**Background**

We survey land and test radio links from the air, and we build our own field equipment. We plan a large solar-powered high-altitude pseudo-satellite. First we need a 12 m demonstrator: an unmanned solar-electric aeroplane that takes off from a runway, carries a mapping camera through the day and lands before night.

**Goals**

- Span 12 m, payload 1 kg.
- At least 6 hours in the air on stored energy alone, so that cloud doesn't end a flight.
- In clear midday sun it cruises and charges at the same time.
- It works up to 6 km above sea level.
- Two people rig it in 45 minutes with hand tools.

**Constraints**

- Take-off mass below 25 kg, the limit of our operating category.
- Gusts and pull-ups to 3 g, with a factor of 1.5 to failure; airspeed to 15 m/s.
- Landings at 2 g on a paved runway, with a side load of a third of the wheel load in a crosswind.
- Air down to −25 °C. Dry weather only.
- Taken apart, it travels in a 20 ft container, 5.9 m long and 2.35 m wide inside.
- The camera looks straight down. It weighs 0.95 kg, measures 70 × 160 × 62 mm, has four M3 threads on 58 × 136 mm in its top, and takes 8 W at 9 to 26 V. The aircraft's satellite, radio and video links must not be screened.
- We build two a year. This is a middle-priced product: money may go where it saves mass, but not into tooling that two aircraft can't repay.
- Our workshop machines, welds, forms sheet, cuts by laser, prints plastics, works wood and assembles electronics. Suppliers offer composites, castings, forgings, mouldings, extrusions, rubber, coatings and standard parts.

## Design

**What 25 kg and 3 g ask of the wing**

I size the wing for the full 25 kg. At 3 g each half lifts 25 × 9.81 × 3 / 2 = 368 N, centred about 2.6 m out. If the wing's own weight gave no relief, the root would bear 957 N m. Wing area is 5.1 m² and cruise at that mass is about 9.6 m/s.

**Choosing the layout**

| Choice | Taken | Rejected, and why |
|---|---|---|
| Wing split | Flat centre and two outer panels | Two halves: each is 6 m long and fits the container only slantwise, and the joint sits at the greatest moment |
| Wing build | Tube spar, ribs and film | Solid foam core: 0.2 m³ at 32 kg/m³ is 6.4 kg before any skin. Moulded shells: moulds for over 5 m² a side, for two aircraft a year |
| Propulsion | Two motors beside the wing joints | One in the nose: its wash crosses the camera's window and the airspeed probe |
| Main packs | In the outer panels' roots | In the fuselage: the root loses 3.4 kg × 3 g × 3.22 m = 322 N m of relief |

A single boom carries nose and tail. Its front part is 100 mm across and houses the avionics; the tail boom tapers from 80 to 60 mm.

**Spars and the joint at the dihedral break**

The centre spar is a 50 × 47 mm carbon tube with a section modulus of 2,691 mm³. Even without relief it sees 957 / 2,691 = 356 MPa, or 533 MPa with the factor, against the 600 MPa that I order. Four fifths of the plies run lengthwise for bending; the rest lie at 45° for torsion.

About 45% of the lift acts beyond the joint: 166 N at 1.37 m, or 227 N m. Panel and pack, about 5.45 kg at 0.72 m, take back 115 N m. A bent 30 × 27 mm aluminium joiner carries the remaining 112 N m at 123 MPa, or 184 MPa with the factor, below its 240 MPa yield. It slides into a carbon socket in the centre spar with 0.2 mm of play. An 8 mm pin 150 mm behind the spar takes torsion, and a plate with four screws keeps the panel on.

**Sun and stored energy**

At the full 25 kg and an assumed glide ratio of 22, drag takes 245 N × 9.6 m/s / 22 = 107 W. At 60% drive efficiency that is about 178 W; avionics, camera and lamp bring it to 203 W, and in the cold the packs' two 30 W warming foils bring it to 263 W. With a tenth held back, six hours of that take 263 × 6 / 0.9 = 1,753 Wh.

Two packs of 36 cells of 5 Ah would hold 1,296 Wh and last 4.4 hours. So each pack has 42 cells of 6 Ah: at 21.6 V and 42 Ah the two hold 1,814 Wh and last 6.2 hours with both foils always on, or 8.0 hours with them off. With 48 cells each, the aircraft's pieces alone would weigh 25.2 kg. The packs would not last a night, which the brief doesn't ask.

Each pack reaches about 150 mm past the last rib round its sleeve. At 3 g with the factor, that bends the sleeve's foam at about 0.35 MPa, against some 0.9 MPa that rigid foam of 60 kg/m³ bears.

Twenty flexible modules are rated at 583 W together. Each side has two strings of about 36 V, each with its own step-down tracker, because the outer panel faces the sun at another angle.

**Motors and wheels share a bay**

Each motor drives a 406 mm propeller directly. Cruise needs about 5.6 N a side, roughly 0.2 N m at 3,500 rpm; the motor gives 0.65 N m continuously and 0.75 N m at the controller's limit. At 6,000 rpm and 203 mm pitch the propeller advances 20 m/s, which leaves room for cruise at 6 km, 13 m/s true. It leaves no thrust for 15 m/s indicated there, 20 m/s true: level flight at that speed needs a propeller of more pitch, still to be chosen. Two 686 bearings carry the shaft.

The main legs stand in the same printed bays, 5.39 m apart, and leave 227 mm under the propellers. In a 2 g landing each wheel takes 245 N upward and 82 N sideways. At 360 mm below the socket, the side load makes 29.5 N m. That is 109 MPa in the plain 20 × 18 mm 7075-T6 leg and 150 MPa across its bolt hole, whose edge sees about 3 × 109 = 327 MPa, against a yield of some 455 MPa.

**Control surfaces and their servos**

Each surface is a foam core between 0.15 mm carbon skins with fibres at 45°, a sandwich that resists twist. A 28 mm servo arm drives a 34 mm horn, so 1.2 N m becomes 1.45 N m at the hinge.

| Surface, full travel at 15 m/s | Needed, estimated | Rated / peak |
|---|---|---|
| Ailerons, 20° | 0.30 N m | 0.5 / 1.45 |
| Elevator, 20° | 0.39 N m | 0.5 / 1.45 |
| Rudder, 25° | 0.83 N m | 0.5 / 1.45 |

The rudder can hold full travel only briefly at top speed, and continuously up to about 11.6 m/s. That stays open: the autopilot must cap longer deflections at 15 m/s to 25 × 0.5 / 0.83 = 15°, or the rudder needs a stronger servo.

**Nose, tail and wiring**

Carbon screens radio, so the satellite, pilot's and video links sit in or under a nylon pod, and the telemetry aerial stands outside the boom. The camera hangs in a channel-shaped tray over a window in the pod.

At 15 m/s the tailplane may carry 57 N. Its 14 × 12.8 mm spar then sees 28.3 N × 0.475 m / 81 mm³ = 166 MPa, or 249 MPa with the factor.

Wing leads run through the ribs' openings behind the spar; tail leads run inside the boom. The wing's leads part at plugs in the saddle and at each wing joint. Silicone hoses join the pitot head and two static ports to the airspeed sensor.

**Pieces and how they are made**

| Family | Material | Process and what it asks |
|---|---|---|
| Spars, booms | Carbon tube | Bought to length; straight or tapered |
| Light ribs | Foam, 6 mm | Laser-cut, with diagonals or windows |
| Loaded ribs, avionics tray | Plywood, 3 or 4 mm | Laser-cut |
| Nose shells, covering | PET, 0.25 and 0.1 to 0.125 mm | Laser-cut flat; curved ones shaped hot |
| Trailing and hinge strips | Cedar | Sawn to a bevel |
| Surface cores | Foam | Sawn, routed, drilled |
| Motor bays, saddles, pod, tail mount | PA12 | Sintered; no tools or draft, but powder must get out |
| Joiners | Aluminium 6061-T6 | Tube with one bend |
| Hubs, bushes, pins, pitot head | Aluminium 6061-T6 | Turned |
| Forks, rear clamps | Aluminium 6061-T6 | Milled |
| Legs | Aluminium 7075-T6 | Tube, sawn and cross-drilled |
| Firewalls, lock plates | Aluminium 5052-H32 | Laser-cut, bent where needed |
| Trackers, bus and regulator boards | FR4 | Etched and populated |

Motors, controllers, servos, packs, modules, autopilot, radios, bearings and screws are bought.

**Building, rigging and service**

Ribs and motor bays are threaded on the centre spar and bonded. Then come the rear spars, sockets, nose shells, film and modules, and after them hatches, nacelles and legs. The fuselage is built aside.

To rig it, the wing is laid in two saddles and closed with a cap and two clamps. The tailplane is bolted on and the outer panels slide home, which also connects their packs. That takes 24 screws; tape then closes each wing joint, and the propellers go on last, with both arming plugs out, because the packs are live by then.

A hatch under each motor bay carries trackers, bus board, charging socket and arming plug. Each servo comes out with its cover after four screws and the rod's pin, without cutting film.

**Check against the brief**

| Target | Verdict |
|---|---|
| Span 12 m | Met: 2 × (2,745 + 2,396 + 859) = 12,000 mm |
| Payload 1 kg | Met; the camera weighs 0.95 kg |
| Below 25 kg | Open for release: the pieces as modelled come to 24.3 kg, which leaves 0.7 kg for wiring, glue and the flutter cure. If these need more, it must be saved elsewhere, and that is not worked out |
| 6 hours without sun | Not shown: at the full 25 kg 2 × 21.6 × 42 × 0.9 / 263 = 6.2 hours with both warming foils always on, 8.0 hours with them off. The 6.2 hours rest on an assumed glide ratio and drive efficiency, which must be measured, and a 500 m climb uses up their margin. Missed at 6 km with the foils on: flight takes about 36% more power and the packs last about 5.0 hours. Thicker battery sleeves, to spare the foils, or less drag must make up the rest; until then it must come lower to last the six hours |
| Cruise and charge in sun | To be tested; 583 W rated against 203 W, but the trackers' control loop is untried |
| 6 km, −25 °C | To be tested |
| 3 g, factor 1.5 | Main spar, joiner and tailplane spar pass by calculation; outer spars, tail boom, printed saddles and bonds to be tested |
| 15 m/s | Missed at 6 km, where wing flutter starts and the propellers' thrust ends at about this speed; lower down to be tested, once the flutter calculation shows a margin |
| 2 g landing, side load | Leg tube passes, at 327 MPa against 455 MPa; its fork, wheel bearings and printed socket to be tested |
| Container | Met: the longest piece is 5.51 m, against 5.9 m, and the fuselage with its fin, laid on its side, takes 1.47 m of the 2.35 m width |
| Rigging in 45 minutes | To be tested |
| Camera's view and links | Straight down is clear, but the video aerial enters a view that reaches more than about 30° ahead; radio range to be tested |
| Cost | Not costed; no moulds or dies are needed, only forms for nose shells, film and battery sleeves |

Weak spots:

- The slender wing twists. I estimate that the ailerons keep little more than half their effect at 15 m/s, and that wing flutter starts near 20 m/s at height. Flutter of the fin and control surfaces is not worked out. At 6 km, 15 m/s indicated is 20 m/s true, which leaves no margin: the wing spars need added 45° plies and the control surfaces balance weights. A flutter calculation and a ground vibration test must size both, and they cost mass.
- The tail boom bends, so the margin of balance shrinks with speed. What is left at 15 m/s must be worked out before release; if it is too little, the boom needs more lengthwise plies.
- The packs' plugs mate live. Voltage peaks on the bus must be measured at the first rigging, and the bus boards need a surge suppressor, which isn't in the model yet.
- The nacelles are open to cooling air, and so to rain; the brief asks for dry weather only.

The model that follows still has spars without the added plies, and unbalanced control surfaces. I won't release it until the cure for flutter is in.

design.py (build123d, millimetres) builds the pieces and their assembly, and ends with product, the parts list, where each made piece names the folder of its shop programs. Its other words: bodies: what moves as one, the first standing still; joins: how the copies of a body hold; joints: a tree, each at 0 in the pose drawn; loops: pins that close a linkage; rolls: how it runs on the floor; cables: drawn only; order: each copy with the way it comes from, and how far; show: about six seconds of the product at work; along: threaded on before the wire is fixed; yearly: how many are made in a year; spec: the ratings, loads, sizes and flows of such a product; drives: what moves each axis; tools: tool points with their payload; balances: it walks, flies, swims or balances. Part 1 of 5:

FILE: design.py
"""Solar-electric pseudo-satellite, 12 m demonstrator. x runs to the right tip, y forward, z up; the spar crosses the boom at x = y = 0."""
import math
from collections import namedtuple

from build123d import *


Panel = namedtuple("Panel", "foil nose root tip length")  # section, y of the leading edge, chord at both ends, length along x
Tube = namedtuple("Tube", "d bore")
Sheet = namedtuple("Sheet", "panel x0 x1 inner t start end")  # lies on a panel from x0 to x1, inner off its contour, between two places of the section
Flap = namedtuple("Flap", "panel chord length hinges")
Gear = namedtuple("Gear", "wheel tyre rim hub bearing axle arm leg spigot pin")

GLUE = 0.1  # bond line between faces, and round what is set in a drilled hole
FIT, PLAY = 0.2, 0.3  # on the diameter: between a tube and a machined piece, and in a printed or laser-cut seat
IRONED = 0.03  # frame below the contour, for the film's adhesive

# Sections: corners from the trailing edge over the nose and back, as (aft of the nose, above the spar, radius) in per cent of the chord
WING_FOIL = [(100, -6.4, 0), (61, 4.05, 140), (40, 6.4, 160), (20, 6.4, 52), (9, 4.1, 36), (2.6, 1, 12), (0, -1.4, 2.7), (0, -4.8, 2.4), (7, -6.4, 42), (100, -6.4, 0)]  # flat-bottomed, 13% thick
TAIL_HALF = [(100, 0, 0), (44, 5.2, 250), (20, 5.2, 180), (6, 3.6, 25), (0, 1.3, 1.6)]  # symmetric, 10% thick
TAIL_FOIL = TAIL_HALF + [(u, -v, r) for u, v, r in reversed(TAIL_HALF)]

# Wing
SPAN, CHORD, AILERON_END_CHORD, TIP_CHORD = 12000, 500, 325, 160
NOSE_Y = 130  # leading edge ahead of the spar
INCIDENCE, DIHEDRAL, TIP_DIHEDRAL = 2, 4.5, 5
ROOT_X, BAY_X, BREAK_X, OUTER_LENGTH = 68, 2650, 2745, 2403
BAY, STATION = 89, 45  # half the motor bay, between its ribs; nacelle and leg outboard of its middle
JOINT_GAP = 2  # between the centre wing and the dihedral break
TIP_LENGTH = (SPAN / 2 - BREAK_X - OUTER_LENGTH * math.cos(math.radians(DIHEDRAL))) / math.cos(math.radians(DIHEDRAL + TIP_DIHEDRAL))
CENTRE = Panel(WING_FOIL, NOSE_Y, CHORD, CHORD, BREAK_X)
OUTER = Panel(WING_FOIL, NOSE_Y, CHORD, AILERON_END_CHORD, OUTER_LENGTH)
TIP = Panel(WING_FOIL, NOSE_Y, AILERON_END_CHORD, TIP_CHORD, TIP_LENGTH)
EDGE_CUT, EDGE_STRIP = 7, 28  # blunt trailing edge and front of its strip, ahead of the section's point

# Wing frame: roll-wrapped carbon tubes, ribs of plywood and of rigid structural foam
MAIN_SPAR, OUTER_SPAR, TIP_SPAR = Tube(50, 47), Tube(32, 30.2), Tube(12, 10)
REAR_SPAR, DRAG_SPAR, JOINER = Tube(12, 10), Tube(8, 6), Tube(30, 27)
REAR_SPAR_AT, REAR_SPAR_X = (-250, -17), 44
DRAG_SPAR_AT = (66, -1.8)  # per cent of the chord
TIP_SPAR_Y, TIP_SPAR_LAP = 75, 110
FOAM_RIB, PLY_RIB, ROOT_RIB = 6, 3, 4
RIB_WEB, RIB_POST, WINDOW_LENGTH, HARNESS_HOLE, HARNESS_Y = 7, 8, 70, 22, -58
RIB_STRUT, RIB_BAY = 6, 33  # the diagonals of the foam ribs, and the run of each
CENTRE_BAYS = 12
CENTRE_END = BAY_X - BAY
CENTRE_MID, CENTRE_LENGTH = (ROOT_X + CENTRE_END) / 2, CENTRE_END - ROOT_X
CENTRE_PITCH = (CENTRE_LENGTH - ROOT_RIB) / CENTRE_BAYS
OUTER_PITCH = 200
OUTER_RIBS = [8, *range(OUTER_PITCH, 2201, OUTER_PITCH), 2300, 2400]
OUTER_FOAM = (1000, 1400, 1600, 2000, 2200)
AILERON_FROM, AILERON_SERVO, AILERON_TO, DRAG_SPAR_TO = 1200, 1800, 2400, 1400  # the ribs at these places
OUTER_FROM = OUTER_RIBS[0] - ROOT_RIB / 2
TIP_RIBS = [6, 210, 415, 620, 825]
TIP_END = TIP_RIBS[-1] + PLY_RIB / 2
JOINER_REACH, JOINER_BEND, SOCKET_LENGTH, BUSH_WIDTH = 255, 150, 260, 12
JOINER_NOSE = (14, 18, 12)  # the cone that finds the socket: its length, its tip across, its spigot's length
PIN_D, PIN_Y, PIN_LENGTH = 8, -150, 60  # torsion pin, also the middle of the lock plate
PIN_TAPER = (8, 3)  # its length, and the tip across
LOCK_T, LOCK_REACH, LOCK_PITCH, LOCK_EDGE = 2, 25, 40, 10

# Covering
SHELL_T = 0.25
FILM_T, TAIL_FILM_T, FILM_OFF = 0.125, 0.1, 0.05  # polyester
TAPE_W, TAPE_T = 19, 0.15  # over the wing joint
SKIN = FILM_OFF + FILM_T
SHELL_EDGE = 30.5  # per cent of the chord
# Places on a section: (flat, share of its length, mm further)
EDGE_TOP, EDGE_BOTTOM = (0, 0, EDGE_CUT), (8, 1, -EDGE_CUT)
SHELL_TOP, SHELL_BOTTOM = (2, (40 - SHELL_EDGE) / 20, 0), (8, (SHELL_EDGE - 7) / 93, 0)
LAP_TOP, LAP_BOTTOM = (2, 0.69, 0), (8, 0.2, 0)

# Solar modules: three columns of 125 mm cells
CELL, CELL_CORNER, COLUMN_PITCH, ROW_GAP, MODULE_T, MODULE_OFF = 125, 10, 131, 3, 0.4, 0.18
CENTRE_ROWS, OUTER_ROWS, CELLS_FROM = (40, 124, 125, 122), (40, 124, 124, 40), 98  # depths as they lie on the wing, and their front edge
CENTRE_MODULES = [(k - 2.5) * 408 for k in range(6)]
OUTER_MODULES = [212, 606, 1000]
BAY_ROWS, BAY_CELLS_FROM = CENTRE_ROWS[2:], CELLS_FROM - sum(CENTRE_ROWS[:2]) - 2 * ROW_GAP  # the two rear rows run on over the motor bay
BAY_LEADS = [(-50, -85), (-20, -85)]
LEAD_Y, LEAD_HOLE = -54, 6  # the harness runs behind the spar

# Battery: 42 cells 21700 in a row, in a foam sleeve ahead of the spar
PACK_CELL, PACK_CELL_LENGTH, PACK_PITCH, PACK_CELLS, PACK_HEAD = 21.3, 70.6, 21.6, 42, 36
PACK_AT, PACK_FROM = (60, -7), OUTER_FROM
PACK_LENGTH = PACK_HEAD + PACK_CELLS * PACK_PITCH
SLEEVE_W, SLEEVE_H, SLEEVE_WALL, SLEEVE_SEAM, PLUG_T = 78, 28, 2.5, 0.4, 6
PAD, PAD_T, PAD_Y = (21, 14), 10, -28  # behind the pack's plug; the pack squeezes it by 1.5
PACK_SOCKET, PACK_SOCKET_NOSE, PACK_SOCKET_BACK, PACK_FLANGE, PACK_SOCKET_SCREWS = (8, 24.6), 6, 7, (12.5, 39.1, 1), 33.3  # D-sub 7W2, shell size A
KEEPER, KEEPER_T, KEEPER_AT, KEEPER_BLOCK = (10, 25), 2, (109, -10), (16, 16, 8)  # the turn-button over the pack's head, and its screw's place
SLEEVE_TO = PACK_FROM + PACK_LENGTH + PLUG_T

WALL = 1.2
BAY_SPLIT = -30  # seam between pylon and fairing
THRUST_Z, NACELLE_R, NACELLE_FROM, FIREWALL_Y, NACELLE_WALL, NACELLE_LAP = -8, 38, 165, 280, 1.6, 18
FIREWALL_D, FIREWALL_T, FIREWALL_LIP, VENT_D, VENT_CIRCLE = 60, 1.6, 2.5, 10, 38
MOTOR_D, MOTOR_H, MOTOR_BASE, MOTOR_STATOR, MOTOR_CIRCLE, MOTOR_SHAFT = 57, 27, 49, 50, 25, 6  # 5010 outrunner, four M3 on a 25 circle
MOTOR_BEARING = (6, 13, 5)  # 686
PROP_D, PROP_PITCH, PROP_HUB, PROP_HUB_D = 406, 203, 9, 24
SPINNER_D, SPINNER_H, SPINNER_BAND, SPINNER_NOSE, PROP_WASHER = 30, 34, 7, (4, 40), 2  # the nose: its tip across, its radius
SPINNER_THREAD, SPINNER_BAR = 13, (3, 22)  # depth of the thread; size and height of the tommy bar's hole
GROMMET, GROMMET_RIM = Tube(14, 7), 2  # for a 10 mm hole
SHELF_Z, ESC, ESC_Y = -16, (28, 58, 12), 216
HATCH, HATCH_AT, HATCH_T, HATCH_OPENING, HATCH_SCREWS, HATCH_HOLE = (136, 204), (-16, -138), 1.5, (124, 180), (100, 192), 3.8
BOARD_T, BOARD_UP, BOARD_HOLE, BOARD_EDGE, BOARD_RADIUS = 1.6, 8.5, 3.2, 4.5, 3
LOUVRE, LOUVRE_Y, LOUVRE_PITCH = (26, 4), 31, 8  # five under each tracker
TRACKER, TRACKERS_AT = (58, 74), [(-30.5, 50), (30.5, 50)]
BUS_BOARD, BUS_AT, BUS_FUSE = (116, 62), (0, -21), (-24, -12)
SWITCH_AT, SWITCH_THREAD, SWITCH_PIVOT, SWITCH_TILT, ARMING_AT, ARMING_SCREWS = (-34, -72), 12, -8, 12, (28, -72), 27
CHARGE_AT, CHARGE_SOCKET, RESERVE_SOCKET, CHARGE_DEPTH = (-4, -72), Tube(12, 9), Tube(8, 5.7), 14  # thread and mouth of a GX12 and of a 5.5 mm jack
TRACKER_PLUGS = {"array": (-12, -29), "bus": (12, -29)}
BUS_PLUGS = {"pack": (-44, -12), "arming": (22, -12), "motor": (44, -12), "tracker 1": (-4, 8), "tracker 2": (6, 8), "avionics": (44, 10), "charge": (38, 23),
             "harness": (-38, 23), "throttle": (-23, 23), "aileron": (-11, 23), "pack signals": (17, 23)}

MAIN_GEAR = Gear(wheel=90, tyre=19, rim=66, hub=14, bearing=(5, 16, 5), axle=5, arm=4, leg=Tube(20, 18), spigot=24, pin=4)  # bearings 625
TAIL_GEAR = Gear(wheel=50, tyre=12, rim=36, hub=9, bearing=(3, 7, 3), axle=3, arm=2.5, leg=Tube(12, 9), spigot=16, pin=3)  # bearings 683
SEAT_PRESS = 0.01  # N7 seats of the wheel bearings
BEAD, FLANGE, WHEEL_ROOM = 3, 2, 5  # depth of the tyre's groove, its side walls, room under the fork's crown
LEG_Y, LEG_DROP, LEG_TOP, LEG_SOCKET, LEG_PIN = 135, 387, 24, 28, 84  # the pin lies that far below the leg's top
LEG_WEB, LEG_WEB_HOLE, BULKHEAD_HOLES = 2, (85, 26), (25, 15)  # the holes: their place and size
TAIL_LEG_Y, TAIL_LEG_TOP, TAIL_SOCKET, TAIL_LEG_PIN = -1680, -34, 20, 20
COLLAR_HALF, COLLAR_WALL, GUSSET_T = 28, 1.5, 2
SPAR_Z = MAIN_GEAR.wheel / 2 + LEG_DROP * math.cos(math.radians(INCIDENCE)) - LEG_Y * math.sin(math.radians(INCIDENCE))

# Fuselage
BOOM_Z = SPAR_Z - 12
FORE_BOOM, FORE_FROM, FORE_TO, SPIGOT = Tube(100, 98), 150, 815, 50
SPIGOT_SCREW_Y, SPIGOT_SLIT, RING_SPIGOT = 20, 1.5, 35  # from the fore boom's ends; slit into fingers, a spigot follows the carbon in the cold
BOOM_FROM, BOOM_TO, BOOM_D, BOOM_END_D, BOOM_WALL = -80, -1845, 80, 60, 0.6
BOOM_KEY = (4, 6)  # a lug in each socket clocks the boom by a notch in its end
SADDLE_SPLIT, SADDLE_WALL, CAP_HALF, SLIT, SADDLE_BOLTS, BOLT_SEAT = -172, 2.2, 45, 0.4, (108, 68), 20
SADDLE_HALF, LINER_X, LINER_W, LINER_T, LINER_SQUEEZE = ROOT_X - 0.5, 45, 25, 1, 0.2  # rubber between spar and saddle
LAP_Z, LAP_TO, LAP_W, LAP_LEDGE, LAP_SCREWS, LAP_SEAT = 24, 75, 40, 7, (22, 130), 8  # the cap's ends lap over the saddle and tie the booms' upper sides together
LAP_KEY_Y, LAP_KEY = 54, (6.5, 4, 4)  # a wedge under each lap takes the pull: its root, tip and depth
BELLY_Z, BELLY, BELLY_Y, BELLY_T, MASTER_Y, RESERVE_SOCKET_Y = -45.5, (31, 60), 110, 2, 122, 90  # the flat for master switch and reserve's socket
LIMITER, SADDLE_WASHER, SADDLE_WASHER_T = Tube(8.5, 6.5), Tube(12, 6.4), 1.6  # ISO 7089 M6
CLAMP, CLAMP_X, CLAMP_SCREWS = (20, 40, 9), 56, 26  # rear spar clamp
DIPOLE_AT, DIPOLE_D, DIPOLE_LENGTH = (58, 141), 8, 150  # outside the carbon
POD_R, POD_FROM, POD_STRAIGHT, POD_TO, POD_WALL, POD_LAP = 60, 14, 220, 365, 1.5, 20  # ahead of the fore boom's end
PROBE, PROBE_FROM, PROBE_TO, PITOT_LENGTH = Tube(8, 6), 325, 797, 18
PITOT_SHANK, PITOT_BORE, PITOT_NOSE = 10, 2, (4.2, 8, 18)  # the nose: its tip across, its length, its radius
ARM_Y, ARM_D, ARM_LENGTH, ARM_UP, AIR_SENSOR_X = 735, 4, 230, 8, 90
WHIP_Y, WHIP_SEAT, WHIP_LENGTH = 265, -58.5, 100
STATIC_Y, STATIC_D = 150, 1.5  # a static port on either side
HOSE, HOSE_X, NIPPLE, TEE_AT, TEE = Tube(4, 2.5), 44, (3.2, 5), (4, 44), 6  # silicone hose, and the nipples that it is pushed over
LENS_Y, WINDOW_D, WINDOW_T, POD_FLOOR = 190, 42, 1, -53
TRAY_Z, TRAY_T, TRAY_W, TRAY_FROM, TRAY_TO, TRAY_SCREWS = -16, 3, 86, -495, 47, [(-45.5, 41), (45.5, 41)]
TRAY_EARS, TRAY_LEDGE, TRAY_SLOT_Y, RADIO_HOLE = (102, 12), 4, 33, (32, -400)
RAIL_W, RAIL_FLARE, RAILS_AT, DUCT_Z = 14, (9, 3), (-480, -310, -140), 30  # the flare's length, and how far it opens; the floor of the loom's duct
DECK_Z, DECK_T, DECK_W, DECK_FROM, DECK_TO = 34, 4, 75, POD_FROM + POD_LAP, 236  # payload tray
CHEEK_T, CHEEK_TIP, DECK_EAR, DECK_SCREWS = 2, 14, 9, [(x, z) for x in (-43, 43) for z in (-31, 22)]
PAYLOAD, PAYLOAD_Y, PAYLOAD_SCREWS, VIDEO_Y = (70, 160, 62), 152, (58, 136), 84
REGULATOR, REGULATOR_Y, SPACER_H = (72, 112), -32, 5  # in the boom's mouth, turned so that its plugs are at the front
REGULATOR_PLUGS = {"right bus": (-22, -28), "left bus": (22, -28), "reserve": (0, -28), "master": (-20, -3.5), "right wing": (-19, -39), "left wing": (19, -39), "payload": (-0.5, -39),
                   "elevator": (19, -49), "rudder": (5, -49), "lamp": (-8, -49), "fin camera": (-19, -49), "autopilot": (-8, 50)}
AUTOPILOT_PORTS = {"regulator": (8, 30), "receiver": (-14, 30), "radio": (14, -12), "satellite": (0, 12), "airspeed": (-14, 12)}
AUTOPILOT, AUTOPILOT_Y, DAMPER_T = (44, 84, 16), -435, 4
RESERVE, RESERVE_Y, RESERVE_TIES = (73, 270, 24), -247, (-340, -170)  # twelve cells 21700 side by side; they keep the balance ahead of the neutral point
RADIO, RADIO_Y = (33, 57, 13), -20  # under the tray's front
RECEIVER, RECEIVER_Y, AERIAL = (22, 42, 10), 208, (1.8, 45)  # under the pod, clear of the carbon, with two stiff aerials at right angles
GNSS, GNSS_Y, AIRSPEED, AIRSPEED_Y, AIRSPEED_BUS, BARB_X = (46, 46, 12), 145, (20, 26, 10), 80, (0, -6), 4

# Tail
TAILPLANE_Y, FIN_Y, FIN_UP = -2040, -1892, 45  # the spars; the fin's root above the boom's axis
TAILPLANE = Panel(TAIL_FOIL, 70, 270, 270, 1900)
FIN = Panel(TAIL_FOIL, 105, 376, 376, 940)
TAIL_SPAR, FIN_SPAR, FIN_TOP_SPAR = Tube(14, 12.8), Tube(20, 18), Tube(12, 10)
TAIL_RIBS, TAIL_WEB, NOSE_STRIP = [182, 332, 482, 632], 4, 10
TAIL_VENT, FIN_PEG, FIN_PEG_Y = 3, 6, -102  # the end ribs let the tips breathe; a peg sets the fin square to the boom
FIN_BAYS = 6
FIN_RIBS = [PLY_RIB / 2 + k * (FIN.length - PLY_RIB) / FIN_BAYS for k in range(FIN_BAYS + 1)]
FIN_SPAR_FROM, FIN_SPAR_TO, FIN_LAP, STALK_TO, FIN_CAP = -65, 500, 48, 975, 10
TAIL_PAD, TAIL_PAD_Y, TAIL_PAD_Z, TAIL_BOLTS, TAIL_BLOCK, TAIL_LEAD_Y = (46, 102), -20, 16, (28, 84), 60, -25
FIN_CAMERA, HOUSING_WALL = (36, 30, 32), 1.5
LAMP_Y, LAMP_Z, LAMP_THREAD, BRACKET_T = -170, -69, 12, 2

# Control surfaces: carbon over foam; the skins are cured sheet, bonded on
AILERON = Flap(OUTER, 85, 1194, (-520, -150, 150, 520))
ELEVATOR = Flap(TAILPLANE, 85, 1556, (-710, -410, -105, 105, 410, 710))
RUDDER = Flap(FIN, 143, 936, (-400, -110, 110, 400))
HINGE_GAP, HINGE_SPAR, HINGE_D, HINGE_LEG, FLAP_SKIN = 2, 5, 3, 17, 0.15
CORE_PITCH, CORE_POST, CORE_BANDS, CORE_CORNER, CORE_VENT = 50, 8, (22, 12), 8.5, (3, 1.5)  # windows in the core, what stays at its nose and tail, and the groove that vents them
SERVO, SERVO_MID, SERVO_EARS, SERVO_HOLES, SERVO_DOWN = (15, 35.5, 32), 9.25, 48.5, 43, 23  # mini servo, 25-tooth spline
SERVO_Y, SERVO_ARM, HORN, ARM_PLANE, ARM_T, SEAT_T = 64, 28, 34, 13, 2, 10
WELL, WELL_AT, WELL_REACH, WELL_RIM = (48, 54), (-19, SERVO_Y + SERVO_MID), 56, (3.5, 12)  # the servo's opening; from the rib to the arm; rim of its frame
PLUG_WAY = (16, 10)  # through the rib
COVER, COVER_T, COVER_SCREWS, SERVO_POSTS = (68, 62), 1.2, (58, 42), 5  # the posts end that far past the servo's axis
CLEVIS_W, CLEVIS_LENGTH, PUSHROD = 6, 22, 35

UP, DOWN = (Align.CENTER, Align.CENTER, Align.MIN), (Align.CENTER, Align.CENTER, Align.MAX)
AHEAD, BEHIND = (Align.MIN, Align.CENTER), (Align.MAX, Align.CENTER)
ALONG_X, ALONG_Y, OVER = Rot(0, 90, 0), Rot(-90, 0, 0), Rot(180, 0, 0)  # turn a piece's z to +x, +y and -z
FAR = 1000


# Sections and frames

def chord(panel, x):
    return panel.root + (panel.tip - panel.root) * x / panel.length


def spot(panel, x, u, v=0):
    """The point at x that lies u per cent of the chord behind the nose and v above the spar."""
    return Vector(x, panel.nose - u * chord(panel, x) / 100, v * chord(panel, x) / 100)


def corners(panel, x, off=0):
    """The section's corners as (y, z), moved outward by off."""
    points = [Vector(*tuple(spot(panel, x, u, v))[1:]) for u, v, _ in panel.foil]
    normals = [Vector(a.Y - b.Y, b.X - a.X).normalized() for a, b in zip(points, points[1:])]
    return [p + (m + n) * (off / (1 + m.dot(n))) for p, m, n in zip(points, normals[:1] + normals, normals + normals[-1:])]


def curve(panel, x, off, start, end):
    """The flats and arcs of a section between two of its places."""
    points = corners(panel, x, off)
    ways = [(b - a).normalized() for a, b in zip(points, points[1:])]
    last, finish = (points[k] + (points[k + 1] - points[k]) * share + ways[k] * more for k, share, more in (start, end))
    edges = []
    for k in range(start[0] + 1, end[0] + 1):
        reach = (panel.foil[k][2] * panel.tip / 100 + off) * math.tan(math.radians(ways[k - 1].get_angle(ways[k])) / 2)
        a, b = points[k] - ways[k - 1] * reach, points[k] + ways[k] * reach
        edges += [Edge.make_line(last, a), Edge.make_tangent_arc(a, ways[k - 1], b)]
        last = b
    return edges + [Edge.make_line(last, finish)]


def section(panel, x=0, off=0):
    cut = EDGE_CUT + 10 * max(-off, 0)
    edges = curve(panel, x, off, (0, 0, cut), (len(panel.foil) - 2, 1, -cut))
    return Face(Wire(edges + [Edge.make_line(edges[-1] @ 1, edges[0] @ 0)]))


def band(sheet, x):
    """A sheet's section at x."""
    inner, outer = (curve(sheet.panel, x, off, sheet.start, sheet.end) for off in (sheet.inner, sheet.inner + sheet.t))
    edges = outer + [Edge.make_line(outer[-1] @ 1, inner[-1] @ 1)] + inner[::-1] + [Edge.make_line(inner[0] @ 0, outer[0] @ 0)]
    return Plane.YZ.offset(x) * Face(Wire(edges))


def heights(panel, x, y):
    """Bottom and top of the section at y."""
    points = corners(panel, x)
    found = [a.Y + (b.Y - a.Y) * (y - a.X) / (b.X - a.X) for a, b in zip(points, points[1:]) if min(a.X, b.X) <= y < max(a.X, b.X)]
    return min(found), max(found)


def sweep_angle(panel):
    return math.atan((panel.root - panel.tip) / panel.length)


def slopes(panel):
    """How the bottom falls and the top rises ahead of the trailing edge, square to it."""
    (u0, v0, _), (u1, v1, _), (u2, v2, _) = panel.foil[0], panel.foil[1], panel.foil[-2]
    return tuple(rise / math.cos(sweep_angle(panel)) for rise in ((v0 - v2) / (u0 - u2), (v1 - v0) / (u0 - u1)))


def edge_frame(panel, x):
    """On the section's point, with x along the trailing edge."""
    a, b = (spot(panel, s, *panel.foil[0][:2]) for s in (x, x + 1))
    return Plane(a, x_dir=b - a, z_dir=(b - a).cross(Vector(0, 1, 0))).location


def ahead_of_edge(panel, x, distance):
    return spot(panel, x, 100).Y + distance / math.cos(sweep_angle(panel))


def hinge_offset(flap):
    low, high = slopes(flap.panel)
    return Pos(0, flap.chord, flap.chord * (high - low) / 2)


def flap_frame(flap, x):
    """On the hinge line where it crosses x."""
    return edge_frame(flap.panel, x + flap.chord * math.sin(sweep_angle(flap.panel))) * hinge_offset(flap)


def linkage_frame(flap, rib_x):
    """On the hinge line, in the plane of the horn whose servo sits beside the rib at rib_x."""
    hinge = flap_frame(flap, rib_x)
    seat = (hinge * Pos(0, WELL_AT[1])).position.X
    return hinge * Pos((rib_x + PLY_RIB / 2 + GLUE - seat) / math.cos(sweep_angle(flap.panel)) + WELL_REACH, 0)


def between(a, b):
    """At a, with z toward b."""
    return Plane(a, z_dir=b - a).location


def mirrored(place):
    """The place on the left side, for a piece that is mirrored or symmetric about its own YZ plane."""
    p = Plane(place)
    return Plane((-p.origin.X, p.origin.Y, p.origin.Z), (p.x_dir.X, -p.x_dir.Y, -p.x_dir.Z), (-p.z_dir.X, p.z_dir.Y, p.z_dir.Z)).location


def both(*places):
    """The places on the right, then those on the left."""
    return [*places, *map(mirrored, places)]


def grid(size, centre=(0, 0)):
    return [(centre[0] + i * size[0] / 2, centre[1] + j * size[1] / 2) for i in (-1, 1) for j in (-1, 1)]


def raised(points, z, turn=Location()):
    return [Pos(x, y, z) * turn for x, y in points]


def board_holes(size, centre=(0, 0)):
    return grid((size[0] - 2 * BOARD_EDGE, size[1] - 2 * BOARD_EDGE), centre)


def radial(radius, z):
    """Four places round the z axis that look outward."""
    return [Rot(0, 0, angle) * Pos(radius, 0, z) * ALONG_X for angle in (45, 135, 225, 315)]


def boom_radius(y):
    """The tail boom is parallel where it lies in the front saddle."""
    return (BOOM_D + (BOOM_END_D - BOOM_D) * min(y - SADDLE_SPLIT, 0) / (BOOM_TO - SADDLE_SPLIT)) / 2


def spacer_length(gear):
    return gear.hub - 2 * gear.bearing[2]


def fork_half(gear):
    """Half the room between the fork's arms."""
    return gear.hub / 2 + spacer_length(gear)


def crown_top(gear):
    return gear.wheel / 2 + WHEEL_ROOM + 2 * gear.arm


FLOOR = spot(CENTRE, 0, *WING_FOIL[0][:2]).Z - SKIN  # the wing's underside
WING = Pos(0, 0, SPAR_Z) * Rot(INCIDENCE, 0, 0)
BREAK = Pos(BREAK_X, 0, 0) * Rot(0, -DIHEDRAL, 0)
KINK = Pos(OUTER_LENGTH, 0, 0) * Rot(0, -TIP_DIHEDRAL, 0)
OUTER_WING, TIP_WING, MOTOR_BAY = WING * BREAK, WING * BREAK * KINK, WING * Pos(BAY_X, 0, 0)
THRUST_LINE = Pos(STATION, 0, THRUST_Z) * ALONG_Y
BOOM = Pos(0, 0, BOOM_Z)
BOOM_IN_WING = WING.inverse() * BOOM * ALONG_Y
NOSE = BOOM * Pos(0, FORE_TO, 0)
TAIL = BOOM * Pos(0, TAILPLANE_Y, 0)
FIN_ROOT = BOOM * Pos(0, FIN_Y, FIN_UP) * Rot(0, -90, 0)
SERVO_PLACE = Plane((-ARM_PLANE, SERVO_Y, 0), (0, 0, -1), (1, 0, 0)).location  # in a linkage's frame
ARM_PIN, HORN_PIN = Vector(0, SERVO_Y, -SERVO_ARM), Vector(0, 0, -HORN)
LEG_LENGTH = LEG_DROP + LEG_TOP - crown_top(MAIN_GEAR)
TAIL_LEG_LENGTH = BOOM_Z + TAIL_LEG_TOP - TAIL_GEAR.wheel / 2 - crown_top(TAIL_GEAR)

# The lock plate follows the undersides of both panels
LOCK_BEND = DIHEDRAL + math.degrees(math.atan((spot(OUTER, OUTER_LENGTH, 0, WING_FOIL[0][1]).Z - FLOOR - SKIN) / OUTER_LENGTH))
LOCK_KNEE = Pos(BREAK_X - FLOOR * math.tan(math.radians(DIHEDRAL / 2)), PIN_Y, FLOOR)
LOCK_INNER = [LOCK_KNEE * Pos(-LOCK_REACH, side * LOCK_PITCH / 2) * OVER for side in (-1, 1)]
LOCK_OUTER = [LOCK_KNEE * Rot(0, -LOCK_BEND, 0) * Pos(LOCK_REACH, side * LOCK_PITCH / 2) * OVER for side in (-1, 1)]
LOCK_PLACE = LOCK_KNEE * Plane((0, 0, 0), (0, 1, 0), (0, 0, -1)).location
PIN_PLACE = Pos(BREAK_X - PIN_LENGTH / 2, PIN_Y, -10) * ALONG_X
PACK_SOCKET_Z = (BREAK * Pos(PACK_FROM, *PACK_AT)).position.Z
PACK_SOCKET_PLACE = Pos(BREAK_X - JOINT_GAP, PACK_AT[0], PACK_SOCKET_Z) * ALONG_X  # on the end rib, square to the way that the panel slides
KEEPER_PLACE = Pos(OUTER_FROM, *KEEPER_AT) * ALONG_X


def bent(points, width, t, inner=0):
    """A bent strip as a sheet: its corners as (y, z, radius), turning clockwise."""
    return Sheet(Panel([(-y, z, r) for y, z, r in points], 0, 100, 100, width), -width / 2, width / 2, inner, t, (0, 0, 0), (len(points) - 2, 1, 0))


def wing_sheets(panel, x0, x1):
    """Nose shell, upper film and lower film."""
    return (Sheet(panel, x0, x1, -SHELL_T, SHELL_T, SHELL_TOP, SHELL_BOTTOM),
            Sheet(panel, x0, x1, FILM_OFF, FILM_T, EDGE_TOP, LAP_TOP),
            Sheet(panel, x0, x1, FILM_OFF, FILM_T, LAP_BOTTOM, EDGE_BOTTOM))


def tail_sheets(panel, x0, x1, cut):
    """The film on either side, from the nose back to cut ahead of the section's point."""
    return (Sheet(panel, x0, x1, FILM_OFF, TAIL_FILM_T, (0, 0, cut), (4, 0.5, -GLUE / 2)),
            Sheet(panel, x0, x1, FILM_OFF, TAIL_FILM_T, (4, 0.5, GLUE / 2), (8, 1, -cut)))


CENTRE_SHELL = wing_sheets(CENTRE, -CENTRE_LENGTH / 4, CENTRE_LENGTH / 4)[0]  # two to a side
_, CENTRE_TOP, CENTRE_BOTTOM = wing_sheets(CENTRE, -CENTRE_LENGTH / 2, CENTRE_LENGTH / 2)
OUTER_SHELL, OUTER_TOP, OUTER_BOTTOM = wing_sheets(OUTER, -OUTER_FROM, OUTER_LENGTH)
TIP_SHELL, TIP_TOP, TIP_BOTTOM = wing_sheets(TIP, -OUTER_FROM, TIP_END)
TAILPLANE_TOP, TAILPLANE_BOTTOM = tail_sheets(TAILPLANE, GLUE / 2, TAILPLANE.length / 2, EDGE_CUT)
FIN_LEFT, FIN_RIGHT = tail_sheets(FIN, 0, FIN.length, RUDDER.chord + HINGE_GAP + 1)
LOCK_ARM = LOCK_REACH + LOCK_EDGE
LOCK_PLATE = bent([(-LOCK_ARM, 0, 0), (0, 0, 2 * LOCK_T), (LOCK_ARM * math.cos(math.radians(LOCK_BEND)), -LOCK_ARM * math.sin(math.radians(LOCK_BEND)), 0)], LOCK_PITCH + 2 * LOCK_EDGE, LOCK_T)
LAMP_BRACKET = bent([(LAMP_Y, LAMP_Z - 14, 0), (LAMP_Y, LAMP_Z + 19, 4.5), (-84, -TAIL_PAD_Z, 4.5), (-53, -TAIL_PAD_Z, 0)], TAIL_PAD[0] - 4, BRACKET_T, -BRACKET_T)


# Plain bodies

def spun(profile):
    """A body of revolution about z through (r, z); (r, z, radius) is reached by an arc."""
    with BuildPart() as part:
        with BuildSketch(Plane.XZ):
            with BuildLine():
                for a, b in zip(profile, profile[1:] + profile[:1]):
                    RadiusArc(a[:2], b[:2], b[2]) if len(b) > 2 else Line(a[:2], b)
            make_face()
        revolve(axis=Axis.Z)
    return part.part


def tube(size, length):
    with BuildPart() as part:
        with BuildSketch():
            Circle(size.d / 2)
            Circle(size.bore / 2, mode=Mode.SUBTRACT)
        extrude(amount=length)
    return part.part


def ring(size, length, edge=0.3):
    """A turned ring with its edges broken."""
    with BuildPart() as part:
        add(tube(size, length))
        chamfer(part.edges().filter_by(GeomType.CIRCLE), edge)
    return part.part


def drill(d, depth):
    """What a twist drill takes out along -z, to depth at its tip."""
    return spun([(0, 1), (d / 2, 1), (d / 2, 0.3 * d - depth), (0, -depth)])


def wing_block(panel, half, off, front=FAR, back=-FAR):
    """A length of a panel's section, between two places along the chord."""
    with BuildPart() as part:
        with BuildSketch(Plane.YZ):
            add(section(panel, 0, off))
            with Locations((back, 0)):
                Rectangle(front - back, FAR, align=AHEAD, mode=Mode.INTERSECT)
        extrude(amount=half, both=True)
    return part.part


def laid(sheet):
    with BuildPart() as part:
        if sheet.panel.root == sheet.panel.tip:
            extrude(band(sheet, sheet.x0), sheet.x1 - sheet.x0, dir=(1, 0, 0))
        else:
            loft([band(sheet, sheet.x0), band(sheet, sheet.x1)], ruled=True)
    return part.part


def left(right):
    with BuildPart() as part:
        add(right)
        mirror(about=Plane.YZ, mode=Mode.REPLACE)
    return part.part


def flat(size, t, radius, holes=(), d=0):
    """A plate with round corners on z = 0."""
    with BuildPart() as part:
        with BuildSketch():
            RectangleRounded(*size, radius)
            if holes:
                with Locations(*holes):
                    Circle(d / 2, mode=Mode.SUBTRACT)
        extrude(amount=t)
    return part.part


# Ribs

def windows(panel, x, front, back, web):
    """Lightening windows in a row; the harness runs through the first one behind the spar."""
    count = max(round((front - back) / WINDOW_LENGTH), 1)
    pitch = (front - back + RIB_POST) / count
    with BuildSketch() as sketch:
        for k in range(count):
            a, b = front - k * pitch, front - (k + 1) * pitch + RIB_POST
            (a0, a1), (b0, b1) = heights(panel, x, a), heights(panel, x, b)
            Polygon((a, a0 + web), (a, a1 - web), (b, b1 - web), (b, b0 + web), align=None)
        fillet(sketch.vertices(), 2.5)
    return sketch.sketch


def truss(panel, x, front, back):
    """Triangular windows between diagonals, which carry a foam rib's shear; the harness runs through the first."""
    count, edge = max(round((front - back) / RIB_BAY), 2), RIB_WEB - RIB_STRUT / 2
    stations = [front + (back - front) * k / count for k in range(count + 1)]
    nodes = [(y, heights(panel, x, y)[0] + edge if k % 2 else heights(panel, x, y)[1] - edge) for k, y in enumerate(stations)]
    with BuildSketch() as sketch:
        for k in range(count - 1):
            triangle = Polygon(*nodes[k:k + 3][::1 if k % 2 == 0 else -1], align=None, mode=Mode.PRIVATE)
            add(offset(triangle, -RIB_STRUT / 2, mode=Mode.PRIVATE))
        fillet(sketch.vertices(), 2.5)
    return sketch.sketch


def wing_rib(panel, x, t, rear, holes, rows=(), cutouts=()):
    """Rebated for the nose shell, and ending rear ahead of the section's point. holes: (y, z, d, oval along y, oval along z)."""
    outboard = x + t / 2
    tail = x if t == FOAM_RIB else outboard  # the swept strip beds into foam
    with BuildPart() as rib:
        with BuildSketch(Plane.YZ):
            add(section(panel, outboard, -IRONED))
            with Locations((spot(panel, x - t / 2, SHELL_EDGE).Y - 0.5, 0)):
                Rectangle(FAR, FAR, align=AHEAD, mode=Mode.SUBTRACT)
            add(section(panel, outboard, -SHELL_T - GLUE))
            with Locations((ahead_of_edge(panel, tail, rear + IRONED), 0)):
                Rectangle(FAR, FAR, align=BEHIND, mode=Mode.SUBTRACT)
            for y, z, d, wide, high in holes:
                with Locations((y, z)):
                    if wide or high:
                        SlotOverall(d + PLAY + wide + high, d + PLAY, rotation=90 * bool(high), mode=Mode.SUBTRACT)
                    else:
                        Circle((d + PLAY) / 2, mode=Mode.SUBTRACT)
            for front, back in rows:
                braced = t == FOAM_RIB and back < 0
                add(truss(panel, outboard, front, back) if braced else windows(panel, outboard, front, back, RIB_WEB), mode=Mode.SUBTRACT)
            for y, z, w, h in cutouts:
                with Locations((y, z)):
                    Rectangle(w, h, mode=Mode.SUBTRACT)
        extrude(amount=t / 2, both=True)
    return rib.part


CENTRE_HOLES = [(0, 0, MAIN_SPAR.d, 0, 0), (*REAR_SPAR_AT, REAR_SPAR.d, 0, 0)]
CENTRE_WINDOWS = [(100, 34), (-28, REAR_SPAR_AT[0] + 16)]
JOINT_HOLE = (HARNESS_Y, 4, HARNESS_HOLE + 4, 0, 0)  # the outer wing's leads and their plugs pass
PACK_SOCKET_HOLES = [(0, side * PACK_SOCKET_SCREWS / 2) for side in (-1, 1)]


def make_centre_rib():
    return wing_rib(CENTRE, 0, FOAM_RIB, EDGE_STRIP, CENTRE_HOLES, CENTRE_WINDOWS)


def make_root_rib():
    """No windows between the spars: it carries the wing's whole torsion from one to the other."""
    return wing_rib(CENTRE, 0, ROOT_RIB, EDGE_STRIP, CENTRE_HOLES + [(HARNESS_Y, 0, HARNESS_HOLE, 0, 0)], CENTRE_WINDOWS[:1])


def make_strong_rib():
    return wing_rib(CENTRE, 0, ROOT_RIB, EDGE_STRIP, CENTRE_HOLES, [CENTRE_WINDOWS[0], (-34, CENTRE_WINDOWS[1][1])])


def make_end_rib():
    with BuildPart() as rib:
        with BuildSketch(Plane.YZ):
            add(section(CENTRE, 0, SKIN))
            for y, z, d, _, _ in CENTRE_HOLES + [JOINT_HOLE, (PIN_Y, PIN_PLACE.position.Z, PIN_D, 0, 0)]:
                with Locations((y, z)):
                    Circle((d + PLAY) / 2, mode=Mode.SUBTRACT)
            with Locations((PACK_AT[0], PACK_SOCKET_Z)):  # the pack's socket
                RectangleRounded(PACK_SOCKET[1] + PLAY, PACK_SOCKET[0] + PLAY, 2, mode=Mode.SUBTRACT)
                with GridLocations(PACK_SOCKET_SCREWS, 0, 2, 1):
                    Circle(1.6, mode=Mode.SUBTRACT)
        extrude(amount=ROOT_RIB / 2, both=True)
    return rib.part


def outer_rib_t(x):
    return ROOT_RIB if x == OUTER_RIBS[0] else FOAM_RIB if x in OUTER_FOAM else PLY_RIB


def servo_cutout(flap, x):
    """Where the servo's plug passes the rib."""
    middle = (linkage_frame(flap, x) * Pos(-WELL_REACH, WELL_AT[1])).position
    return middle.Y, middle.Z, *PLUG_WAY


def make_outer_rib(k):
    x = OUTER_RIBS[k]
    t = outer_rib_t(x)
    rear = 0 if x in (OUTER_RIBS[0], AILERON_FROM, AILERON_TO) else AILERON.chord + HINGE_GAP + HINGE_SPAR if x > AILERON_FROM else EDGE_STRIP
    holes, cutouts, rows = [(0, 0, OUTER_SPAR.d, 0, 0)], [], []
    drag, back = spot(OUTER, x, *DRAG_SPAR_AT), ahead_of_edge(OUTER, x, AILERON.chord + 25)
    if x <= DRAG_SPAR_TO:
        holes.append((drag.Y, drag.Z, DRAG_SPAR.d, 0.06 * t, 0))
        back = drag.Y + 12
    if x < SLEEVE_TO:
        cutouts.append((*PACK_AT, SLEEVE_W + PLAY, SLEEVE_H + PLAY))
    elif x > OUTER_LENGTH - TIP_SPAR_LAP:
        holes.append((TIP_SPAR_Y, (x - OUTER_LENGTH) * math.tan(math.radians(TIP_DIHEDRAL)), TIP_SPAR.d, 0, 0.1 * t))
    else:
        rows.append((spot(OUTER, x, 8).Y, 25))
    if k == 0:  # no window: it carries the panel's whole torsion from the spar to the pin
        pin = (BREAK.inverse() * PIN_PLACE * Pos(0, 0, PIN_LENGTH / 2 + x)).position
        holes += [(PIN_Y, pin.Z, PIN_D, 0, 0.2 * t), JOINT_HOLE, (*KEEPER_AT, 3, 0, 0)]
    elif x == AILERON_SERVO:
        cutouts.append(servo_cutout(AILERON, x))
    else:
        rows.append((-25, back))
    return wing_rib(OUTER, x, t, rear, holes, rows, cutouts)


def tip_rib_t(x):
    return PLY_RIB if x in (TIP_RIBS[0], TIP_RIBS[-1]) else FOAM_RIB


def make_tip_rib(k):
    x = TIP_RIBS[k]
    return wing_rib(TIP, x, tip_rib_t(x), EDGE_STRIP if tip_rib_t(x) == FOAM_RIB else 0, [(TIP_SPAR_Y, 0, TIP_SPAR.d, 0, 0)], [(TIP_SPAR_Y - 14, spot(TIP, x, 60).Y)] if x < TIP_RIBS[-1] else [])



def wedge(panel, back, front, inset):
    """Corners of the section between two distances from its point, in the trailing edge's frame."""
    low, high = slopes(panel)
    return [(back, inset - back * low), (front, inset - front * low), (front, front * high - inset), (back, back * high - inset)]


def mitred(panel, width):
    """The room between two ribs, seen from a swept edge."""
    with BuildPart() as room:
        Box(width, FAR, FAR, rotation=(0, 0, -math.degrees(sweep_angle(panel))))
    return room.part


def edge_strip(panel, width):
    with BuildPart() as strip:
        with BuildSketch(Plane.YZ):
            Polygon(*wedge(panel, EDGE_CUT, EDGE_STRIP, IRONED), align=None)
        extrude(amount=width, both=True)
        add(mitred(panel, width), mode=Mode.INTERSECT)
    return strip.part


OUTER_EDGE, TIP_EDGE = (OUTER_FROM + ROOT_RIB, AILERON_FROM - PLY_RIB / 2), (TIP_RIBS[0] + PLY_RIB / 2, TIP_END - PLY_RIB)


def make_centre_edge():
    return edge_strip(CENTRE, CENTRE_LENGTH)


def make_outer_edge():
    return edge_strip(OUTER, OUTER_EDGE[1] - OUTER_EDGE[0])


def make_tip_edge():
    return edge_strip(TIP, TIP_EDGE[1] - TIP_EDGE[0])


# Nose shells and film

def servo_window(flap, rib_x):
    """What is cut from the film under a servo's cover."""
    with BuildPart() as window:
        with BuildSketch(linkage_frame(flap, rib_x) * Pos(*WELL_AT)):
            RectangleRounded(WELL[0] + 1, WELL[1] + 1, 3)
            with Locations(*grid(COVER_SCREWS)):
                Circle(2)
        extrude(amount=-SERVO_ARM)
    return window.part


def outer_sheet(sheet):
    """Mitred to the centre wing, and cut back to the hinge spar along the aileron."""
    with BuildPart() as part:
        add(laid(sheet))
        split(bisect_by=Plane(BREAK.inverse() * Pos(BREAK_X - JOINT_GAP / 2, 0) * ALONG_X))
        if sheet is not OUTER_SHELL:
            cut = [(x, ahead_of_edge(OUTER, x, AILERON.chord + HINGE_GAP + 0.5)) for x in (AILERON_FROM + PLY_RIB / 2, OUTER_LENGTH + 1)]
            with BuildSketch():
                Polygon(*cut, *[(x, -FAR) for x, _ in reversed(cut)], align=None)
            extrude(amount=CHORD, both=True, mode=Mode.SUBTRACT)
        if sheet is OUTER_TOP:
            with Locations((OUTER_MODULES[0] - COLUMN_PITCH, LEAD_Y), (OUTER_MODULES[-1] + COLUMN_PITCH, LEAD_Y)):
                Hole(LEAD_HOLE / 2, CHORD)
        if sheet is OUTER_BOTTOM:
            add(servo_window(AILERON, AILERON_SERVO), mode=Mode.SUBTRACT)
            with Locations(*[BREAK.inverse() * place for place in LOCK_OUTER]):
                Hole(2.75, LOCK_T)
    return part.part


def tip_sheet(sheet):
    with BuildPart() as part:
        add(laid(sheet))
        split(bisect_by=Plane(KINK.inverse() * Pos(OUTER_LENGTH + GLUE, 0) * ALONG_X))
    return part.part


def make_centre_shell():
    return laid(CENTRE_SHELL)


def make_centre_top():
    with BuildPart() as film:
        add(laid(CENTRE_TOP))
        with Locations(*[(side * (CENTRE_MODULES[-1] + COLUMN_PITCH), LEAD_Y) for side in (-1, 1)]):
            Hole(LEAD_HOLE / 2, CHORD)
    return film.part


def make_centre_bottom():
    return laid(CENTRE_BOTTOM)


def solar_module(panel, x, rows, columns=(-1, 0, 1), front=CELLS_FROM):
    """Cells and their ribbons, as the laminate lies on the wing."""
    with BuildPart() as module:
        add(laid(Sheet(panel, x - 2 * CELL, x + 2 * CELL, MODULE_OFF, MODULE_T, EDGE_TOP, (5, 0.5, 0))))
        with BuildSketch() as plan:
            for k, depth in enumerate(rows):
                with Locations(*[(x + column * COLUMN_PITCH, front - sum(rows[:k]) - k * ROW_GAP - depth / 2) for column in columns]):
                    Rectangle(CELL, depth)
            chamfer(plan.vertices(), CELL_CORNER * 0.7)
            with Locations(*[(x + column * COLUMN_PITCH, front - sum(rows) / 2 - ROW_GAP) for column in columns]):
                Rectangle(CELL / 8, sum(rows) - 20)
            if len(columns) > 1:
                with Locations((x, LEAD_Y)):
                    Rectangle(2 * COLUMN_PITCH, CELL / 16)
        extrude(amount=CHORD, both=True, mode=Mode.INTERSECT)
    return module.part

def make_tip_cap():
    def rib_at(x, off, across=1.0):
        face = section(TIP, x, off)
        return Plane.YZ.offset(x) * face.transform_geometry(Matrix([[1, 0, 0, 0], [0, across, 0, 0], [0, 0, 1, 0], [0, 0, 0, 1]]))

    with BuildPart() as hollow:
        loft([rib_at(TIP_END - 1, -WALL), rib_at(TIP_LENGTH - 14, -WALL, 0.89)], ruled=True)
        with Locations((TIP_END, TIP_SPAR_Y)):
            Box(FAR, 3, FAR, mode=Mode.SUBTRACT)  # leaves a web from plug to skin
    with BuildPart() as cap:
        loft([rib_at(TIP_END, SKIN), rib_at(TIP_LENGTH - 14, SKIN, 0.9), rib_at(TIP_LENGTH - 4, 0, 0.65), rib_at(TIP_LENGTH, -0.3, 0.35)], ruled=True)
        add(hollow.part, mode=Mode.SUBTRACT)
        with Locations(Pos(TIP_END - 15, TIP_SPAR_Y) * ALONG_X):
            Cylinder((TIP_SPAR.bore - PLAY) / 2, TIP_LENGTH - TIP_END + 4, align=UP)  # plugs into the spar
    return cap.part


# Wing joint

def make_joiner():
    reach = JOINER_BEND * math.tan(math.radians(DIHEDRAL / 2))
    with BuildPart() as joiner:
        with BuildLine(Plane.XZ):
            Line((-JOINER_REACH, 0), (-reach, 0))
            bend = JernArc((-reach, 0), (1, 0), JOINER_BEND, DIHEDRAL)
            Line(bend @ 1, bend @ 1 + (bend % 1) * (JOINER_REACH - reach))
        with BuildSketch(Plane.YZ.offset(-JOINER_REACH)):
            Circle(JOINER.d / 2)
            Circle(JOINER.bore / 2, mode=Mode.SUBTRACT)
        sweep()
    return joiner.part


def make_joiner_nose():
    """Bonded in the joiner's inner end; leads it into the socket from 6 mm aside."""
    (length, tip, spigot), r, seat = JOINER_NOSE, JOINER.d / 2, (JOINER.bore - PLAY) / 2
    return spun([(seat - 2, spigot), (seat - 0.6, spigot), (seat, spigot - 1), (seat, 0), (r, 0), (r, -1), (tip / 2, -length), (tip / 2 - 2, -length), (seat - 2, -1)])


def make_torsion_pin():
    (taper, tip), r = PIN_TAPER, PIN_D / 2
    return spun([(0, 0), (tip / 2, 0), (r, taper), (r, PIN_LENGTH - 0.5), (r - 0.5, PIN_LENGTH), (0, PIN_LENGTH)])


def make_joint_tape():
    """Over the wing joint from the trailing edge round the nose; it is laid anew at each rigging."""
    inner, outer = (Sheet(panel, 0, 0, SKIN + FILM_OFF, TAPE_T, EDGE_TOP, LAP_BOTTOM) for panel in (CENTRE, OUTER))
    with BuildPart() as tape:
        loft([Pos(-TAPE_W / 2, 0) * band(inner, 0), Rot(0, -DIHEDRAL / 2, 0) * band(inner, 0), Rot(0, -DIHEDRAL, 0) * band(outer, TAPE_W / 2)], ruled=True)
    return tape.part


def make_socket_bush():
    return ring(Tube(MAIN_SPAR.bore - FIT, OUTER_SPAR.d + FIT), BUSH_WIDTH, 0.5)


def make_lock_plate():
    with BuildPart() as plate:
        add(laid(LOCK_PLATE))
        with Locations(*[LOCK_PLACE.inverse() * place for place in LOCK_INNER + LOCK_OUTER]):
            Hole(2.4, 2 * LOCK_T)
    return plate.part


def make_lock_block():
    """Behind the root rib: carries the torsion pin and two inserts of the lock plate."""
    start, pin = OUTER_FROM + ROOT_RIB, BREAK.inverse() * PIN_PLACE
    with BuildPart() as block:
        with Locations((start, PIN_Y, FLOOR + SKIN + 0.2)):
            Box(3, 64, 44, align=(Align.MIN, Align.CENTER, Align.MIN))
            Box(25, 56, 12, align=(Align.MIN, Align.CENTER, Align.MIN))
            Box(25, 16, 28, align=(Align.MIN, Align.CENTER, Align.MIN))
        with Locations(pin):
            Cylinder((PIN_D + PLAY) / 2, PIN_LENGTH, align=UP, mode=Mode.SUBTRACT)
        with Locations(*[BREAK.inverse() * place for place in LOCK_OUTER]):
            Hole(2.5, 10.5)
    return block.part


# Battery bay

def make_battery_sleeve():
    """Folded hot round a form, with its seam underneath."""
    with BuildPart() as sleeve:
        with BuildSketch(Plane.YZ):
            RectangleRounded(SLEEVE_W, SLEEVE_H, 2 * SLEEVE_WALL)
            RectangleRounded(SLEEVE_W - 2 * SLEEVE_WALL, SLEEVE_H - 2 * SLEEVE_WALL, SLEEVE_WALL, mode=Mode.SUBTRACT)
            Rectangle(SLEEVE_SEAM, SLEEVE_H, align=(Align.CENTER, Align.MAX), mode=Mode.SUBTRACT)
        extrude(amount=(SLEEVE_TO - OUTER_FROM) / 2, both=True)
    return sleeve.part


def make_sleeve_plug():
    return flat((SLEEVE_H - 2 * SLEEVE_WALL - PLAY, SLEEVE_W - 2 * SLEEVE_WALL - PLAY), PLUG_T, SLEEVE_WALL)


def make_battery_pad():
    return flat(PAD, PAD_T, 3)


def make_keeper():
    """Its screw is slackened a turn to swing it off the pack."""
    with BuildPart() as keeper:
        with BuildSketch():
            with Locations((0, (KEEPER[0] - KEEPER[1]) / 2)):
                SlotOverall(KEEPER[1], KEEPER[0], rotation=90)
            Circle(1.6, mode=Mode.SUBTRACT)
        extrude(amount=KEEPER_T)
    return keeper.part


def make_keeper_block():
    with BuildPart() as block:
        add(flat(KEEPER_BLOCK[:2], KEEPER_BLOCK[2], 3))
        Hole(2, 2 * KEEPER_BLOCK[2])
    return block.part


def make_pack_socket():
    with BuildPart() as socket:
        with Locations((0, 0, -PACK_SOCKET_BACK)):
            add(flat(PACK_SOCKET, PACK_SOCKET_BACK + PACK_FLANGE[2] + PACK_SOCKET_NOSE, 2))
        chamfer(socket.edges().group_by(Axis.Z)[-1], 1)
        add(flat(PACK_FLANGE[:2], PACK_FLANGE[2], 1.5, PACK_SOCKET_HOLES, 3.1))
    return socket.part


def make_battery():
    plug = (BREAK * Pos(PACK_FROM, *PACK_AT) * ALONG_X).inverse() * PACK_SOCKET_PLACE * Pos(0, 0, PACK_FLANGE[2] + 0.5)
    with BuildPart() as pack:
        add(flat((PACK_CELL + 1, PACK_CELL_LENGTH + 1.6), PACK_HEAD, SLEEVE_WALL))  # protection board, fuse and heater switch
        with Locations(plug):  # mates as the panel slides home
            add(flat([size + 2 for size in PACK_SOCKET], 2 * PACK_SOCKET_NOSE, 3))
            add(flat([size + 0.4 for size in PACK_SOCKET], PACK_SOCKET_NOSE, 2), mode=Mode.SUBTRACT)
        with Locations(*[Pos(0, 0, PACK_HEAD + (k + 0.5) * PACK_PITCH) * ALONG_Y for k in range(PACK_CELLS)]):
            Cylinder(PACK_CELL / 2, PACK_CELL_LENGTH + 0.4)
        with Locations(*[(0, side * (PACK_CELL_LENGTH / 2 + 0.4), 0) for side in (-1, 1)]):
            Box(10, 0.8, PACK_LENGTH, align=UP)  # welded nickel strips under tape
    return pack.part


# Motor bay

NACELLE_SCREWS = radial(NACELLE_R, NACELLE_FROM + NACELLE_LAP / 2)
NACELLE_SEAT = NACELLE_R - NACELLE_WALL - 2 * GLUE
LEAD_VENT = Rot(0, 0, 45) * Pos(VENT_CIRCLE / 2, 0)
MOTOR_SCREWS = [Rot(0, 0, angle) * Pos(MOTOR_CIRCLE / 2, 0) for angle in (0, 90, 180, 270)]


def make_pylon():
    """The nose of the motor bay, with the nacelle's root, the leg's socket and the controller's shelf."""
    lap, mid_wall = NACELLE_FROM + NACELLE_LAP, (NACELLE_R + NACELLE_SEAT) / 2
    foot, bore = LEG_TOP - LEG_PIN - 12, (MAIN_GEAR.leg.d + PLAY) / 2
    with BuildPart() as inside:
        add(wing_block(CENTRE, BAY, -WALL / 2, back=BAY_SPLIT))
        with Locations(THRUST_LINE):
            add(spun([(0, 26), (17.4, 26), (mid_wall, 125, -260), (mid_wall, NACELLE_FROM), (0, NACELLE_FROM)]))
    with BuildPart() as frame:  # from skin to skin: the socket, two webs to the spar and a bulkhead against side loads
        with BuildSketch():
            with Locations((STATION, LEG_Y)):
                RectangleRounded(LEG_SOCKET, LEG_SOCKET, 9)
                Rectangle(2 * NACELLE_R, LEG_WEB)
                with GridLocations(LEG_SOCKET - LEG_WEB, 0, 2, 1):
                    Rectangle(LEG_WEB, LEG_Y - BAY_SPLIT, align=(Align.CENTER, Align.MAX))
        extrude(amount=2 * NACELLE_R, both=True)
        add(inside.part, mode=Mode.INTERSECT)
        with Locations(Pos(STATION, LEG_WEB_HOLE[0], THRUST_Z) * ALONG_X):
            Hole(LEG_WEB_HOLE[1] / 2, LEG_SOCKET)
        with Locations(*[THRUST_LINE * Pos(side * BULKHEAD_HOLES[0], 0, LEG_Y) for side in (-1, 1)]):
            Hole(BULKHEAD_HOLES[1] / 2, LEG_WEB)  # cooling air and the controller's leads
    with BuildPart() as pylon:
        add(wing_block(CENTRE, BAY, SKIN, back=BAY_SPLIT))
        with Locations(THRUST_LINE):
            add(spun([(0, 25), (18, 25), (NACELLE_R, 125, -260), (NACELLE_R, NACELLE_FROM), (NACELLE_SEAT, NACELLE_FROM), (NACELLE_SEAT, lap - 1), (NACELLE_SEAT - 0.6, lap), (0, lap)]))
            add(spun([(0, 27), (16.8, 27), (NACELLE_SEAT, 125, -260), (NACELLE_SEAT - 1.8, NACELLE_FROM - 3), (NACELLE_SEAT - 1.8, lap), (0, lap)]), mode=Mode.SUBTRACT)
        add(wing_block(CENTRE, BAY, -WALL), mode=Mode.SUBTRACT)
        add(frame.part)
        with Locations(Pos(STATION, 0) * ALONG_X):
            Cylinder(MAIN_SPAR.d / 2 + 2, 48)
            Hole((MAIN_SPAR.d + PLAY) / 2, FAR)
        with Locations((STATION, LEG_Y, foot)):
            add(flat((LEG_SOCKET, LEG_SOCKET), THRUST_Z - foot, 9))
            add(spun([(0, 0), (bore + 1, 0), (bore, 1), (bore, LEG_TOP - foot), (0, LEG_TOP - foot)]), mode=Mode.SUBTRACT)
        with Locations(Pos(STATION, LEG_Y, LEG_TOP - LEG_PIN) * ALONG_X):
            Cylinder(MAIN_GEAR.pin / 2 + 0.25, LEG_SOCKET, mode=Mode.SUBTRACT)
        with Locations((STATION, 0, THRUST_Z + SHELF_Z)):
            with Locations((0, NACELLE_FROM - 6)):
                Box(62.5, 9, 2, align=(Align.CENTER, Align.MIN, Align.MAX))
                Box(ESC[0], ESC_Y + ESC[1] / 2 - NACELLE_FROM + 8, 2, align=(Align.CENTER, Align.MIN, Align.MAX))
        with Locations(*[THRUST_LINE * place * Pos(0, 0, NACELLE_SEAT - NACELLE_R) for place in NACELLE_SCREWS]):
            with Locations((0, 0, -0.6)):
                Cylinder(4.5, 6, align=DOWN)
            Hole(2, 8)
    return pylon.part


def make_nacelle():
    front, inner = (FIREWALL_D + PLAY) / 2, NACELLE_R - NACELLE_WALL
    with BuildPart() as nacelle:
        add(spun([(inner, NACELLE_FROM), (NACELLE_R, NACELLE_FROM), (NACELLE_R, 215), (front + 1.6, FIREWALL_Y, -350), (front - 1, FIREWALL_Y + FIREWALL_LIP, -3), (front - 4, FIREWALL_Y + FIREWALL_LIP),
                  (front - 4, FIREWALL_Y), (front, FIREWALL_Y), (front, FIREWALL_Y - FIREWALL_T), (inner, 215, 350)]))
        with Locations(*NACELLE_SCREWS):
            Hole(1.7, 4)
        with BuildSketch(Plane.XZ):
            with Locations((-9, 205), (0, 205), (9, 205)):
                SlotOverall(28, 5, rotation=90)  # cooling air leaves underneath
        extrude(amount=-NACELLE_R, mode=Mode.SUBTRACT)
    return nacelle.part


def make_firewall():
    with BuildPart() as firewall:
        with BuildSketch():
            Circle(FIREWALL_D / 2)
            Circle(6, mode=Mode.SUBTRACT)
            with Locations(*MOTOR_SCREWS):
                Circle(1.7, mode=Mode.SUBTRACT)
            with PolarLocations(VENT_CIRCLE / 2, 4, 45):
                Circle(VENT_D / 2, mode=Mode.SUBTRACT)  # cooling air and the motor's leads
        extrude(amount=FIREWALL_T)
    return firewall.part


def make_spinner():
    """A nut that clamps the propeller, with a hole for a tommy bar."""
    with BuildPart() as spinner:
        add(spun([(0, 0), (SPINNER_D / 2 - 0.5, 0), (SPINNER_D / 2, 0.5), (SPINNER_D / 2, SPINNER_BAND), (SPINNER_NOSE[0] / 2, SPINNER_H, -SPINNER_NOSE[1]), (0, SPINNER_H)]))
        with Locations(OVER):
            add(drill(MOTOR_SHAFT - 1, SPINNER_THREAD + 5), mode=Mode.SUBTRACT)
            Cylinder(MOTOR_SHAFT / 2, SPINNER_THREAD, align=DOWN, mode=Mode.SUBTRACT)
        with Locations(Pos(0, 0, SPINNER_BAR[1]) * ALONG_X):
            Hole(SPINNER_BAR[0] / 2, SPINNER_D)
    return spinner.part


def make_prop_washer():
    return tube(Tube(PROP_HUB_D, MOTOR_SHAFT + 0.2), PROP_WASHER)


HATCH_PLACE = Pos(*HATCH_AT, FLOOR)
